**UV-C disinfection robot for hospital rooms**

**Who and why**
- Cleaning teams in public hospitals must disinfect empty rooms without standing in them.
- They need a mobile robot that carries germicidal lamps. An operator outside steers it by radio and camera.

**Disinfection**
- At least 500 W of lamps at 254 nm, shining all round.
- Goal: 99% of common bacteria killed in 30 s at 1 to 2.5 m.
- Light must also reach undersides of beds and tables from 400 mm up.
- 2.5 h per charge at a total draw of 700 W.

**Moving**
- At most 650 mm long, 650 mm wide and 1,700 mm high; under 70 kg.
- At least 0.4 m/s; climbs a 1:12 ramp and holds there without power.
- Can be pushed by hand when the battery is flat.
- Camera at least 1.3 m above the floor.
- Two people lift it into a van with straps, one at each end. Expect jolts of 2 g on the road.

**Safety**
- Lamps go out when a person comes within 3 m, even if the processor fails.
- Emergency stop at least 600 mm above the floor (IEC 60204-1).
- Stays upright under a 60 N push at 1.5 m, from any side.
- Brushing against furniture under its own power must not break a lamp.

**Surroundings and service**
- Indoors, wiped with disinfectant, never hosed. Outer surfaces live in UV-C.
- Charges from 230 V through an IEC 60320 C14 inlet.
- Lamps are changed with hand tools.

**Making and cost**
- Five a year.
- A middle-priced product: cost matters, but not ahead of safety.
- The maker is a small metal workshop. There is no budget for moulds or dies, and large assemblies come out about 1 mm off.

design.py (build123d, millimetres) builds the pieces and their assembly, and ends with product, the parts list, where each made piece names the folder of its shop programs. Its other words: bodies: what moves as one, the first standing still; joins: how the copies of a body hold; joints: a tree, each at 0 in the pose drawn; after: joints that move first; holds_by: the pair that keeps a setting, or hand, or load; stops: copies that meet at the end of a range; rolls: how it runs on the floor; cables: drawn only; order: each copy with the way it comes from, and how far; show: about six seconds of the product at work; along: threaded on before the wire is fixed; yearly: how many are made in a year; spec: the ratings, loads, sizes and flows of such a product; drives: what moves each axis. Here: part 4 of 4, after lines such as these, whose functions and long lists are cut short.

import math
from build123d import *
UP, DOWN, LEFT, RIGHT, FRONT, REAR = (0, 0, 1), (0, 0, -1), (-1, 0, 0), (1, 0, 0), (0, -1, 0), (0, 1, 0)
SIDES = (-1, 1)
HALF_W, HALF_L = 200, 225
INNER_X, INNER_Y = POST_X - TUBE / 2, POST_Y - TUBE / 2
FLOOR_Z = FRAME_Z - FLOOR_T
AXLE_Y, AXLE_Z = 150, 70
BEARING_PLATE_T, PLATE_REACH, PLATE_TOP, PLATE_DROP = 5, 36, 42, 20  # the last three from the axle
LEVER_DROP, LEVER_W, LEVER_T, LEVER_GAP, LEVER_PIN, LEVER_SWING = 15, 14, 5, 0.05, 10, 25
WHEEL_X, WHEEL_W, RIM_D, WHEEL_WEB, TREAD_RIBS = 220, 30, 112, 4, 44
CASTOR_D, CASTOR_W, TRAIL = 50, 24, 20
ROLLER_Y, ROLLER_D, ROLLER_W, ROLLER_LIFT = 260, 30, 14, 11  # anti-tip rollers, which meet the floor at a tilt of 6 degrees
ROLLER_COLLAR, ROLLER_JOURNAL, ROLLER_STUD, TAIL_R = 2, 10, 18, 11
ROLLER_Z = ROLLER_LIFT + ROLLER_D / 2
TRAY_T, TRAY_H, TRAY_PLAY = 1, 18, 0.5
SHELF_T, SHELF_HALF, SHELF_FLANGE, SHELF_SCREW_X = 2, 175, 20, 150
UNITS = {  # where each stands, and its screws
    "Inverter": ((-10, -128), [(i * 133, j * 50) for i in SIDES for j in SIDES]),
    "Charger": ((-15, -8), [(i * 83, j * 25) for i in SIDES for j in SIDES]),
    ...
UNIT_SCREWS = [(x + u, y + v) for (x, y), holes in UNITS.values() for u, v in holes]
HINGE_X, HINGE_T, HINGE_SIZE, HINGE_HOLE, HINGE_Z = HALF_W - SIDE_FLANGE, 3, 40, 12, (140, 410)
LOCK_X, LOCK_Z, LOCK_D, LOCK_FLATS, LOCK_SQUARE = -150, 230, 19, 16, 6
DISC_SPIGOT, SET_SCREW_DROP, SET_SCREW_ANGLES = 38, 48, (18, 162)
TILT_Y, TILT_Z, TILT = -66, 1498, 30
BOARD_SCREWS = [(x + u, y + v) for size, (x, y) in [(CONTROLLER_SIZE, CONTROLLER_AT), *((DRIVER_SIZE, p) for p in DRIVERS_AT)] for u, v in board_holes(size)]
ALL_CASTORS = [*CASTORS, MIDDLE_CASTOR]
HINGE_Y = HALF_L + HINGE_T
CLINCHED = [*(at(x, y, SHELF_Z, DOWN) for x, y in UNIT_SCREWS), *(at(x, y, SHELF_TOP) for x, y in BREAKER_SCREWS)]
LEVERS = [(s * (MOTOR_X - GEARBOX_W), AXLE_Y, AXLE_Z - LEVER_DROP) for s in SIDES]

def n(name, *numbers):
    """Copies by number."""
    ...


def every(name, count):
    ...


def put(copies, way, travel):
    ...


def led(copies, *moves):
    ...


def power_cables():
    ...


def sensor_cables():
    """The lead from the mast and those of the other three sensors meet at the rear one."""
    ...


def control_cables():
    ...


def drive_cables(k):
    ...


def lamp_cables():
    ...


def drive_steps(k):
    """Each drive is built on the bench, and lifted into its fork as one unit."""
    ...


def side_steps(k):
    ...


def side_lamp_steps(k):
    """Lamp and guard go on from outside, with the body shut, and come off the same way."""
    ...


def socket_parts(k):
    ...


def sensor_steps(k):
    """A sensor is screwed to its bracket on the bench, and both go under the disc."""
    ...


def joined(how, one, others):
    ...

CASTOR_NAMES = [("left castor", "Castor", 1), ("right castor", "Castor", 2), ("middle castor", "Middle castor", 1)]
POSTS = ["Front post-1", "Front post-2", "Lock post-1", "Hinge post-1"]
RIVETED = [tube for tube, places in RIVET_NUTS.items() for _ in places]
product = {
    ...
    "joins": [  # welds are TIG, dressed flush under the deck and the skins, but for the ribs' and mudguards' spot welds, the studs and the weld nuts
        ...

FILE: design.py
        *(j for k in (1, 2) for j in [
            *joined("press", f"Axle-{k}", [f"Bearing inner ring-{k}", f"Wheel bearing inner ring-{k}"]), *joined("clamp", f"Jaw coupling-{k}", [f"Axle-{k}", f"Gearmotor shaft-{k}"])]),
        *joined("press", "Shelf-1", [*every("Clinch nut", len(CLINCHED)), *every("Standoff", len(BOARD_SCREWS)), "Earth stud-1"]),  # clinched into the sheet
        *joined("snap", "Shelf-1", every("Shelf grommet", 4)), ["Mast grommet-1", "Mast-1", "snap"], ["Deck grommet-1", "Tower plate-1", "snap"], ["Disc grommet-1", "Disc plate-1", "snap"],
        *joined("press", "Camera mount-1", every("Mount insert", 2)),  # melted in
        *(j for k in range(1, 6) for j in ([f"Lamp seal-{k}", f"Lamp collar-{k}", "press"], [f"Lamp cushion-{k}", f"Lamp collar-{k + 5}", "press"])),
        *(j for k in range(1, 5) for j in ([f"Side lamp cap-{k}", f"Lamp saddle-{k}", "press"], [f"Lamp strap-{k}", f"Lamp saddle-{k}", "clamp"])),
        ["Battery divider-1", "Battery tray-1", "glue"], ["Tower gasket-1", "Tower plate-1", "glue"],
    ],

    "joints": [
        *({"name": name, "type": "hinge", "on": "frame", "moves": name, "at": [s * WHEEL_X, AXLE_Y, AXLE_Z], "axis": [1, 0, 0]} for s, name in zip(SIDES, ("left wheel", "right wheel"))),
        *({"name": f"{name} swivel", "type": "hinge", "on": "frame", "moves": name, "at": [x, y, FLOOR_Z - 9], "axis": [0, 0, 1]} for (name, *_), (x, y) in zip(CASTOR_NAMES, ALL_CASTORS)),
        *({"name": f"{name} wheel", "type": "hinge", "on": name, "moves": f"{name} wheel", "at": [x, y - TRAIL, CASTOR_D / 2], "axis": [1, 0, 0]} for (name, *_), (x, y) in zip(CASTOR_NAMES, ALL_CASTORS)),
        *({"name": f"{name} freewheel", "type": "hinge", "on": "frame", "moves": f"{name} lever", "at": list(LEVERS[k]), "axis": [-1, 0, 0], "range": [0, LEVER_SWING],
           "holds_by": [f"Gearmotor case-{k + 1}", f"Freewheel lever-{k + 1}"]} for k, name in enumerate(("left", "right"))),
        *({"name": name, "type": "hinge", "on": "frame", "moves": name, "at": [s * (INNER_X - BEARING_PLATE_T - ROLLER_COLLAR - ROLLER_W / 2), ROLLER_Y, ROLLER_Z], "axis": [1, 0, 0]}
          for s, name in zip(SIDES, ("left roller", "right roller"))),
        {"name": "camera tilt", "type": "hinge", "on": "frame", "moves": "camera", "at": [0, TILT_Y, TILT_Z], "axis": [1, 0, 0], "range": [-TILT, TILT], "holds_by": ["Camera mount-1", "Camera-1"]},
        {"name": "door", "type": "hinge", "on": "frame", "moves": "door", "at": [HINGE_X, HINGE_Y, HINGE_Z[0]], "axis": [0, 0, -1], "range": [0, 180], "after": {"lock": 90},
         "holds_by": ["Lock cam-1", "Lock post-1"]},
        {"name": "lock", "type": "hinge", "on": "door", "moves": "lock", "at": [LOCK_X, HALF_L, LOCK_Z], "axis": [0, -1, 0], "range": [0, 90], "holds_by": ["Lock barrel-1", "Lock spindle-1"]},
    ],
    "stops": [
        *({"joint": "camera tilt", "at": e * TILT, "between": ["Camera-1", "Camera mount-1"]} for e in SIDES),
        {"joint": "door", "at": 0, "between": ["Door-1", "Shelf rail-2"]}, {"joint": "door", "at": 180, "between": ["Hinge door leaf-1", "Hinge fixed leaf-1"]},
    ],
    # Each spring brake holds 0.15 x 45 = 6.8 N m at its wheel without power; a 1:12 ramp asks 2.0 at 70 kg. The two pedals behind the door free the wheels for pushing.
    "drives": [{"joint": name, "by": [f"Gearmotor case-{k}", f"Gearmotor shaft-{k}"], "rated": 4.3, "peak": 8, "speed": 400, "brake": True} for k, name in ((1, "left wheel"), (2, "right wheel"))],
    "rolls": {"along": [0, -1, 0], "wheels": [["left wheel", "Tyre-1"], ["right wheel", "Tyre-2"], *([f"{name} wheel", f"{piece} wheel-{k}"] for name, piece, k in CASTOR_NAMES)]},

    # Rails
    #   25.6 V, 50 A: two batteries in series > main fuse > main switch > contactor > inverter (27 A); 10 mm2. The fuse block has a feed from each side of the contactor.
    #   25.6 V, 3 A, ahead of the contactor: fuse block > controller board > fan, so that both run while the batteries charge.
    #   Stop circuit, 25.6 V, 1 A: controller > stop button > the charger's inhibit contact > both freewheel levers' switches > contactor coil, both brakes, precharge relay
    #     and presence sensors. The coil returns through a transistor that a monostable holds on only while the processor pulses it; the pulses end when the radio link is lost.
    #     The brakes return through a transistor of their own, which needs the monostable and the processor's release: they stay shut while the robot stands and irradiates.
    #   Precharge, 1.2 A peak: the controller's relay and 22 ohm > fuse block (3 A) > inverter and drivers. The contactor closes at 95%, after 0.6 s, on 45 A.
    #     The controller reads that voltage too, and sounds its buzzer if the contactor has stayed shut.
    #   25.6 V, 10 A, twice: fuse block > driver board > gearmotor (3.5 A rated, 7 A peak); 1.5 mm2 pairs. A five-core lead takes PWM and enable to each driver
    #     and brings its current back; an eight-core lead goes from the controller to each motor's encoder, brake and lever switch.
    #   5 V, 2 A: the controller's converter > both encoders, and up the mast to radio and camera. The radio's serial line comes down in the same lead.
    #   230 V, 2.5 A: inverter > breaker > lamp contactor > terminal block > seven sockets > lamps. The controller's relay closes the inverter's remote input.
    #     Its coil and the lamp contactor's are fed through all four presence sensors' contacts in series, so that a person puts the lamps out twice over, whatever the processor does.
    #     The precharge relay is fed through the lamp contactor's mirror contact: with that contactor welded, the robot doesn't start.
    #   Charging, 29.2 V, 8 A: mains inlet > charger > fuse block (10 A) and negative bus, with the main switch on.
    #   Earth: inlet and terminal block > the shelf's stud > the hinge post's stud > the door's stud. Skins, deck and tower are bolted bare to the frame.
    "cables": [
        *power_cables(), *control_cables(), *sensor_cables(),
        *drive_cables(0), *drive_cables(1), *lamp_cables(),
    ],

    "order": [
        {"put": ["Floor plate-1"]}, put(every("Weld nut", 2), DOWN, 10), put(POSTS, UP, 30), put(every("Sill", 2), UP, 30), put(every("Floor rail", 3), UP, 30), put(["Castor plate-1"], UP, 30),
        put(n("Bearing plate", 1), LEFT, 30), put(n("Bearing plate", 2), RIGHT, 30), put(["Battery tray-1"], UP, 30),
        put(n("Lamp plate", 1, 2), LEFT, 20), put(n("Lamp plate", 3, 4), RIGHT, 20), put(every("Shelf rail", 2), UP, 220), put(every("Top rail", 2), UP, 30), put(every("Deck rail", 3), UP, 30),
        put(every("Handle stub", 4), UP, 30), put(every("Rail rivet nut", 6), UP, 15),
        put(["Bonding stud-1"], FRONT, 15), put(["Bonding nut-1"], FRONT, 15),
        *(put([f"Rivet nut-{k}" for k, tube in enumerate(RIVETED, 1) if tube in tubes], way, 15) for tubes, way in ((POSTS[:2], FRONT), (POSTS[2:], REAR), (every("Shelf rail", 2), UP))),
        *(put([f"{piece} {part}-{k}" for part in ("stem", "fork", "wheel")], DOWN, 30) for _, piece, k in CASTOR_NAMES), put(every("Castor nut", 3), UP, 25),
        *drive_steps(0), *drive_steps(1),
        *(step for k, s in enumerate(SIDES, 1) for step in (
            put([f"Anti-tip stud-{k}", f"Anti-tip roller-{k}"], (-s, 0, 0), 25), put(n("Anti-tip nut", k), (s, 0, 0), 20),
            put(socket_parts(k + 5), (s, 0, 0), 25), put(n("Socket nut", k + 5), (-s, 0, 0), 20), put(n("Socket elbow", k), (-s, 0, 0), 15))),
        put(every("Clamp rod", 2), UP, 35), put(["Battery divider-1"], UP, 30), *(led([name], (0, 0, TRAY_H + 2), (0, -330, 0)) for name in every("Battery", 2)),
        led(["Clamp plate-1"], (0, 0, 18), (0, -330, 0)), led(["Battery clamp-1"], (0, 0, 15), (0, -330, 0)), put(every("Clamp nut", 2), UP, 25), put(every("Terminal boot", 4), UP, 20),
        {"group": "electrics", "steps": [
            {"put": ["Shelf-1"]}, put([*every("Clinch nut", len(UNIT_SCREWS)), *every("Standoff", len(BOARD_SCREWS)), "Earth stud-1"], DOWN, 20),
            put(n("Clinch nut", len(CLINCHED) - 1, len(CLINCHED)), UP, 10), put(every("Shelf grommet", 4), UP, 15),
            put(["Earth nut-1"], UP, 15), put([*(f"{name}-1" for name in UNITS), "Terminal bars-1"], UP, 30), put(every("Unit screw", len(UNIT_SCREWS)), UP, 20),
            put(["Controller board-1", *every("Motor driver board", 2)], UP, 20), put(every("Board screw", len(BOARD_SCREWS)), UP, 15)]},
        led(["@electrics"], (0, 0, SHELF_FLANGE), (0, 480, 0)), put(every("Shelf screw with thread lock", 4), UP, 20),
        led(["Lamp breaker-1"], (0, 0, -25), (0, 130, 0)), led(every("Breaker screw", 2), (0, 0, -25), (0, 130, 0)),
        {"group": "deck", "steps": [{"put": ["Deck-1"]}, put(every("Handle", 2), UP, 40), put(["Emergency stop button-1"], UP, 50), put(["Panel nut-1"], DOWN, 50)]},
        put(["@deck"], UP, 50), put(every("Handle nut", 4), DOWN, 20),
        {"group": "tower", "steps": [
            {"group": "mast", "steps": [{"put": ["Mast flange-1"]}, put(["Mast-1"], UP, 40), put(["Mast pin-1"], REAR, 45)]}, {"put": ["Tower plate-1"]}, put(["@mast"], UP, 30),
            put(every("Flange screw washer", 4), DOWN, 10), put(every("Flange screw with thread lock", 4), DOWN, 20),
            *(put(socket_parts(k), UP, 25) for k in range(1, 6)), put(every("Socket nut", 5), DOWN, 20),
            put(every("Lamp collar", 5), UP, 20), put(every("Collar screw washer", 10), DOWN, 10), put(every("Lower collar screw", 10), DOWN, 20),
            put(every("Lamp pad", 5), UP, 30), put(every("Lamp seal", 5), UP, 30), put(["Tower gasket-1"], DOWN, 15)]},
        put(["@tower"], UP, 30), put(every("Rail bolt seal", 6), UP, 15), put(["Deck grommet-1"], DOWN, 35),  # the sockets' leads are clamped now, while all four sides are open
        {"group": "rail", "steps": [
            {"put": ["Rail bar-2"]}, put(["Rail bar-1", "Rail bar-3"], UP, 20), put(["Rail bar-4"], UP, 20), put(every("Rail post", 6), DOWN, 20), put(every("Rail foot", 6), DOWN, 20)]},
        put(["@rail"], UP, 900), put(every("Rail bolt washer", 6), UP, 10), put(every("Rail bolt", 6), UP, 50),
        *side_steps(0), *side_steps(1), put(["Side screw with thread lock-1"], REAR, 20),
        {"group": "controls", "steps": [
            {"put": ["Control panel-1"]}, put(["Fan-1"], FRONT, 30), put(every("Fan screw", 4), REAR, 45), put(every("Fan nut", 4), FRONT, 20),
            put(["Main switch-1"], FRONT, 30), put(["Panel nut-2"], REAR, 30), put(["Mains inlet-1"], REAR, 50), put(every("Inlet screw", 2), REAR, 20), put(every("Inlet nut", 2), FRONT, 30)]},
        put(["@controls"], REAR, 60), put(every("Panel screw with thread lock", 4), REAR, 20), put(every("Rear buffer", 2), REAR, 20),
        {"group": "service door", "steps": [
            {"put": ["Door-1"]}, put(every("Door rib", 2), FRONT, 25), put(["Bonding stud-2"], FRONT, 15), put(["Bonding nut-2"], FRONT, 15),
            *(put([f"Hinge fixed leaf-{k}", f"Hinge door leaf-{k}"], REAR, 20) for k in (1, 2)), put(every("Door screw", 4), REAR, 20), put(every("Door nut", 4), FRONT, 20),
            put(["Lock barrel-1", "Lock spindle-1"], REAR, 35), put(["Lock nut-1"], FRONT, 35)]},
        put(["@service door"], REAR, 40), put(every("Hinge screw", 4), REAR, 20),
        *(led([name], (0, -back, 0), (25, 0, 100), (0, -500, 0)) for name, back in (("Lock cam-1", 6), ("Cam screw-1", 15))),
        put(["Nose-1"], FRONT, 60), put(every("Nose screw with thread lock", 4), FRONT, 20),
        *side_lamp_steps(0), *side_lamp_steps(1),
        *(put([f"UV lamp {part}-{k}" for part in ("base", "holder", "burner", "sleeve", "cap")], UP, 60) for k in range(1, 6)),
        {"group": "disc", "steps": [
            {"put": ["Disc plate-1"]}, put(["Disc hub-1"], DOWN, 20), put(["Disc rim-1"], DOWN, 20), put(n("Lamp collar", *range(6, 11)), DOWN, 40), put(every("Collar screw", 10), UP, 20),
            put(n("Lamp pad", *range(6, 11)), DOWN, 30), put(every("Lamp cushion", 5), DOWN, 30), put(["Radio-1", *every("Antenna", 2)], UP, 20), put(every("Radio screw", 2), DOWN, 20),
            put(["Presence sensor-1"], UP, 20), put(["Sensor screw-1"], DOWN, 20), put(["Disc grommet-1"], UP, 15),
            *sensor_steps(0), *sensor_steps(1), *sensor_steps(2), put(every("Sensor bracket screw", 6), UP, 15)]},
        put(["@disc"], UP, 180),
        *(put([f"Hub set screw-{k}"], (round(math.cos(math.radians(a)), 4), round(math.sin(math.radians(a)), 4), 0), 15) for k, a in enumerate(SET_SCREW_ANGLES, 1)),
        put(["Mast grommet-1"], REAR, 15), put(["Camera post-1"], UP, 40), put(["Post screw-1"], FRONT, 15), put(["Camera bracket-1"], FRONT, 20), put(every("Bracket screw", 2), FRONT, 15),
        {"group": "mount", "steps": [{"put": ["Camera mount-1"]}, put(every("Mount insert", 2), UP, 10)]}, put(["@mount"], DOWN, 20), put(every("Mount screw", 2), UP, 15),
        put(["Camera-1"], DOWN, 20), put(["Tilt screw-1"], RIGHT, 30), put(["Tilt nut-1"], LEFT, 15),
    ],

    "show": [
        {"move": {"camera tilt": 20}, "seconds": 0.7},
        {"move": {"roll": 120, **{f"{name} swivel": 180 for name, *_ in CASTOR_NAMES}}, "seconds": 0.8},
        {"move": {"roll": 600}, "seconds": 1.3, "steady": True},
        {"move": {"camera tilt": -15}, "seconds": 0.7},
        {"light": True, "seconds": 1},
        {"move": {"roll": 1000}, "seconds": 1.5, "steady": True},
    ],
    "spec": {"size": [None, None, 1500], "grams": 61000, "volts": 25.6, "watts": 700, "run_hours": 2.5,  # watts: 560 of lamps, with inverter, drives and brakes
             "hot": {copy: 90 for copy in (*every("UV lamp burner", 5), *every("Side lamp burner", 2))}},
}
